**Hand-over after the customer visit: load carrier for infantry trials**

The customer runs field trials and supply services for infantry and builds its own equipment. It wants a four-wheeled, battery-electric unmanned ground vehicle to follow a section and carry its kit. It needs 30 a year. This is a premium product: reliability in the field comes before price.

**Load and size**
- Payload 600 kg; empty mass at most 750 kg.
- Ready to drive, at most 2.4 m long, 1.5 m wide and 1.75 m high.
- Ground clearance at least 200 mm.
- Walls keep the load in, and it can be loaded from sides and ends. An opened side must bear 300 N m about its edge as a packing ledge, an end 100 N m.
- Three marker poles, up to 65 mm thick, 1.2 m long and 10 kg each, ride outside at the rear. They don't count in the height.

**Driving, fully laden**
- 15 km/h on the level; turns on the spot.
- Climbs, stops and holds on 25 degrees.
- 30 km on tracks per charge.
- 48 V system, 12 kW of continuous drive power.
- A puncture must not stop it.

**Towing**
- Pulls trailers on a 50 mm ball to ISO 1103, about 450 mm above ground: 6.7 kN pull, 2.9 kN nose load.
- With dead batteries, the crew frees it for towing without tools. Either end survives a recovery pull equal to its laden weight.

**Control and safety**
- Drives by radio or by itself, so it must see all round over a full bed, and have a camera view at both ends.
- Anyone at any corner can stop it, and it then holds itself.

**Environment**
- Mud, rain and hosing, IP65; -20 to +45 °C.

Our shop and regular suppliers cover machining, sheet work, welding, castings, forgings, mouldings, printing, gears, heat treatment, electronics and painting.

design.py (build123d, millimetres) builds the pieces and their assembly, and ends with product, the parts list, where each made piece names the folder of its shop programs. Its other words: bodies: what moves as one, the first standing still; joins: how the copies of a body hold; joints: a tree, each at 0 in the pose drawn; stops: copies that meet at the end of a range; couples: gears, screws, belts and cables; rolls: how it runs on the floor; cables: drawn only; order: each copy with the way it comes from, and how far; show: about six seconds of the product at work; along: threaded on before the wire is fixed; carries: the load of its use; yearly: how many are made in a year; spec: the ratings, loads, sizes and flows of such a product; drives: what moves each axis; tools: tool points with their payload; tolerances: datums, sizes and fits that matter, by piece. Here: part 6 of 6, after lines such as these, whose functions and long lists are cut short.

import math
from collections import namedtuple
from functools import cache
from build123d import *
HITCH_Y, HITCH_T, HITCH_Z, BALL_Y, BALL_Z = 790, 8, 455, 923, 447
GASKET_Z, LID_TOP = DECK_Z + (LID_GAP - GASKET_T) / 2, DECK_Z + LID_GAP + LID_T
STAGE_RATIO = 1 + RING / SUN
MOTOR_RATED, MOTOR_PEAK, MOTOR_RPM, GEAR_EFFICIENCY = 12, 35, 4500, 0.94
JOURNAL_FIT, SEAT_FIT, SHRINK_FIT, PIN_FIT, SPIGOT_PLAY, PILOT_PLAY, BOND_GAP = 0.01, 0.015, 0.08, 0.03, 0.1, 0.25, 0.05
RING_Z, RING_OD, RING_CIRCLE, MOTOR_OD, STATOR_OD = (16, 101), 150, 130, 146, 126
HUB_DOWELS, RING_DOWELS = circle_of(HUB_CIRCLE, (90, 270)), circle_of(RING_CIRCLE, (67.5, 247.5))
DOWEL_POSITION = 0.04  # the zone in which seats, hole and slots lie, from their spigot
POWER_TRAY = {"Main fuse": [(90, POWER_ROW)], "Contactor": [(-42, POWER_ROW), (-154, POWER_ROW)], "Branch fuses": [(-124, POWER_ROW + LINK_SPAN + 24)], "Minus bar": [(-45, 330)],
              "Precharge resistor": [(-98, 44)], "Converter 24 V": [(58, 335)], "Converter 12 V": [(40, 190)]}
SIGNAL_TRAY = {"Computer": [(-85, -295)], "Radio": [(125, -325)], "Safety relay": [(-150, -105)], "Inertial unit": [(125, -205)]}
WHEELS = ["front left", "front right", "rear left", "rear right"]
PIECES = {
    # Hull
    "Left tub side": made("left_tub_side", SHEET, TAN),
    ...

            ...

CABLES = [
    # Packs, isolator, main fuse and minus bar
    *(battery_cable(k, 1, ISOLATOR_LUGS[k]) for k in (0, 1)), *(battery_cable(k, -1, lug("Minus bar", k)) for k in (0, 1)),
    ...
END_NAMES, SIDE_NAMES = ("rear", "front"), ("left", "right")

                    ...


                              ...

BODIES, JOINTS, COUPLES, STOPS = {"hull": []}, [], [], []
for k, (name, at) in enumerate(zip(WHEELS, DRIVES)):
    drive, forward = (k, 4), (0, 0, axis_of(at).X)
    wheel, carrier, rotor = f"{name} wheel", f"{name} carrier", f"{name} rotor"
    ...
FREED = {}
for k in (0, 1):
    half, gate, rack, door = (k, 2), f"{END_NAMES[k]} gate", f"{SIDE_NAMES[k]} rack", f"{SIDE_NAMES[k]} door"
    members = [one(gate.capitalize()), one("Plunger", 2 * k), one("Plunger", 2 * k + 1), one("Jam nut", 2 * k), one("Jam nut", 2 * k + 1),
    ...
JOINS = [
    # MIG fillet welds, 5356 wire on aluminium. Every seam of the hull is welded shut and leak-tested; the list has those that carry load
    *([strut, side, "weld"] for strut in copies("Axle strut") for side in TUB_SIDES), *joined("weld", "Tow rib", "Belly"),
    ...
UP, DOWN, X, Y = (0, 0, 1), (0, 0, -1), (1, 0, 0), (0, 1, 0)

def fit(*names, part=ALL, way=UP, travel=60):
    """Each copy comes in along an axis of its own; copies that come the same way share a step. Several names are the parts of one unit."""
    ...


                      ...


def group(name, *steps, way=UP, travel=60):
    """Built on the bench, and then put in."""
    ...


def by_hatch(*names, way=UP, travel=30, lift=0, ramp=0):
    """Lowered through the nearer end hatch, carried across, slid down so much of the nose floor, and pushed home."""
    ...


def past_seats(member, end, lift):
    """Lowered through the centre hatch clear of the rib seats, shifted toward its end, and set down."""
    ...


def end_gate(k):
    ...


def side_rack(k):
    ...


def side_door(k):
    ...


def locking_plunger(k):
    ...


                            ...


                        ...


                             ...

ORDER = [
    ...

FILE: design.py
    *several("Isolator screw", "Charge socket", "Socket screw", "Braking resistor", "Resistor screw"), *by_hatch("Inverter", "Inverter screw", travel=60),
    *for_each(2, lambda k: past_seats(one("Battery", k), k, 300)), *fit("Battery screw"), *fit("Tray mount"),
    *group("power tray", first("Power tray"), several("Slot trim", *POWER_TRAY, "Power screw M5", "Power screw M4", "Copper link", "Link screw"))[:1], *past_seats("@power tray", 0, 95),
    *group("signal tray", first("Signal tray"), several("Standoff", *SIGNAL_TRAY, "Signal screw M5", "Signal screw M4", "Control board", "Board screw"))[:1], *past_seats("@signal tray", 1, 95),
    *fit("Tray screw"), *for_each(2, side_door),
    # Wheels
    *units(4, "Tyre", "Wheel centre", travel=280), *fit("Wheel nut"),
    # Deck
    *several("Centre gasket", "End gasket", "Lid spacer", "End lid"), *group("centre lid", first("Centre lid"), fit("Lid rib", way=DOWN)), *several("Lid screw", "Lashing rail", "Rail screw", "Deck grommet"),
    *for_each(2, lambda k: group(f"{END_NAMES[k]} mast", first("Mast foot", k), several("Mast tube", "Mast head", part=(k, 2)), fit("Mast rib", part=(k, 2), way=X))), *fit("Mast screw"), *fit("Port grommet", way=Y),
    *for_each(2, lambda k: fit(*(f"{END_NAMES[k].capitalize()} lidar{part}" for part in ("", " window", " cap")))), *several("Lidar screw", "Satellite antenna"),
    {"put": copies("Mast band"), "in_place": "tied"},
    # Gates and racks
    *units(4, "Gate hinge fixed", "Gate hinge leaf"), *fit("Hinge screw"), *for_each(2, end_gate), *fit("Leaf screw"),
    {"put": copies("Pole cord"), "in_place": "tied"},
    *fit("Rack bracket", way=Y), *fit("Rack screw"), *for_each(2, side_rack), *for_each(8, locking_plunger),
]


def true_to_spigot(spigot, dowels):
    """Dowel holes in the joint of ring gear and drive flange, placed from its face and its spigot."""
    face = RING_Z[0]
    return {"general": "ISO 2768-mK", "datums": [[spigot / 2 - 2, 0, face], [spigot / 2, 0, face + 2]],
            "features": [{"at": xyz(at), "size": "H7", "position": DOWEL_POSITION} for at in dowels]}


TOLERANCES = {
    "Drive flange": true_to_spigot(RING_OD, [(x, y, RING_Z[0] - 4) for x, y in RING_DOWELS]),
    "Ring gear": true_to_spigot(RING_OD - SPIGOT_PLAY, [(*RING_DOWELS[0], RING_Z[0] + 4)]),
    # Screwed up, reamed through both pieces in one clamping, and marked to stay a pair
    "together": [["Second carrier", "Second cheek"]],
}

WHEEL_RATIO = STAGE_RATIO ** 2
LOADING = ("left rack", "rear gate")
PULLED = {name: stroke for panel in LOADING for name, stroke in FREED[panel].items()}

product = {
    "name": "Four-wheeled robotic mule",
    "yearly": 30,
    "pieces": PIECES,
    "bodies": BODIES,
    # Screws without a lock nut are set with thread locker; those in the end walls' tapped holes are sealed with neutral silicone instead, which doesn't craze the panes.
    #   Each gearbox holds 0.25 l of oil behind flange sealant. None is drawn
    "joins": JOINS,
    "joints": JOINTS,
    "stops": STOPS,
    "couples": COUPLES,
    "drives": [{"joint": f"{name} wheel", "by": [one("Stator", k), one("Rotor", k)], "rated": round(MOTOR_RATED * WHEEL_RATIO * GEAR_EFFICIENCY),
                "peak": round(MOTOR_PEAK * WHEEL_RATIO * GEAR_EFFICIENCY), "speed": MOTOR_RPM * 6 / WHEEL_RATIO, "brake": True} for k, name in enumerate(WHEELS)],
    "rolls": {"along": [0, -1, 0], "wheels": [[f"{name} wheel", one("Tyre", k)] for k, name in enumerate(WHEELS)]},
    "tools": [{"on": "Centre lid-1", "at": [0, 0, LID_TOP], "payload_kg": 600}],
    "carries": [{"on": copies("Centre lid"), "newtons": 5900}],
    # 48 V, isolated from the hull: two packs, 300 A peak each > isolator > 300 A fuse > two contactors in series > branch fuses; return by the minus bar.
    #   Ahead of the contactors, so that they live while the drives are off: both converters (15 A fuses) and the charging socket (63 A).
    #   The precharge resistor bridges the second contactor. That one's coil returns through the relay's terminals to the board's MAIN switch,
    #   which closes it once the inverters report 90% of the packs' voltage. If they don't within 2 s, the board's watchdog opens the first.
    #   Each motor: its inverter (125 A fuse, 25 mm2 feeds, 100 A rated, 300 A peak) by three orange 35 mm2 phases, with plugs for 200 A, and 350 A for a minute.
    #   Each encoder (5 V), thermistor and brake (24 V, 1.3 A): its inverter's feedback socket, by the green cable.
    #   Chopper, braking resistor and its fan: 125 A fuse, 25 mm2. It takes the 3.6 kW of a laden run down 6 degrees for good, and 12 kW in a stop.
    #   Each pack's BMS ends the CAN line, and reports charge, temperature and the current that it takes; the board limits the speed downhill to suit.
    # 24 V, 16 A, from its converter: the control board (lamp switches for 4 corner lamps, 2 work lamps and the bar, 4 A; CAN to inverters, packs and computer),
    #   and the safety relay, which feeds the four brakes (5 A) and both contactors' coils.
    # 12 V, 16 A, from its converter: radio (3 rod antennas) and computer, which feeds and reads 2 lidars, 2 cameras, the tether and the inertial unit (2 satellite antennas).
    # Stop: 4 buttons, the radio stop and the board's watchdog open the safety relay, by the yellow cables. Its contacts drop both contactors, and by the yellow cable
    #   to each inverter cut both safe-torque-off channels and the brake's 24 V, which has no other source: the spring brakes close whatever the motors feed back.
    #   It resets only while both contactors' mirror contacts report them open.
    # The cables are laced into looms between the bulkheads' trims; the ties aren't drawn
    "cables": CABLES,
    "order": ORDER,
    "tolerances": TOLERANCES,
    "show": [{"move": PULLED, "seconds": 0.3}, {"move": dict.fromkeys(LOADING, 90), "seconds": 1.2}, {"move": dict.fromkeys(LOADING, 0), "seconds": 1.2},
             {"move": dict.fromkeys(PULLED, 0), "seconds": 0.3}, {"move": {"roll": 2100}, "seconds": 3, "light": True}],
    "spec": {"grams": 650000, "volts": 48, "watts": 12000, "ip": 65,
             "loads": [{"on": "Hitch-1", "newtons": 6700, "way": [0, 1, 0]}, {"on": "Hitch-1", "newtons": 2900, "way": [0, 0, -1], "at": [0, BALL_Y, BALL_Z]},
                       {"joint": "left rack", "newton_metres": 300}]},
}
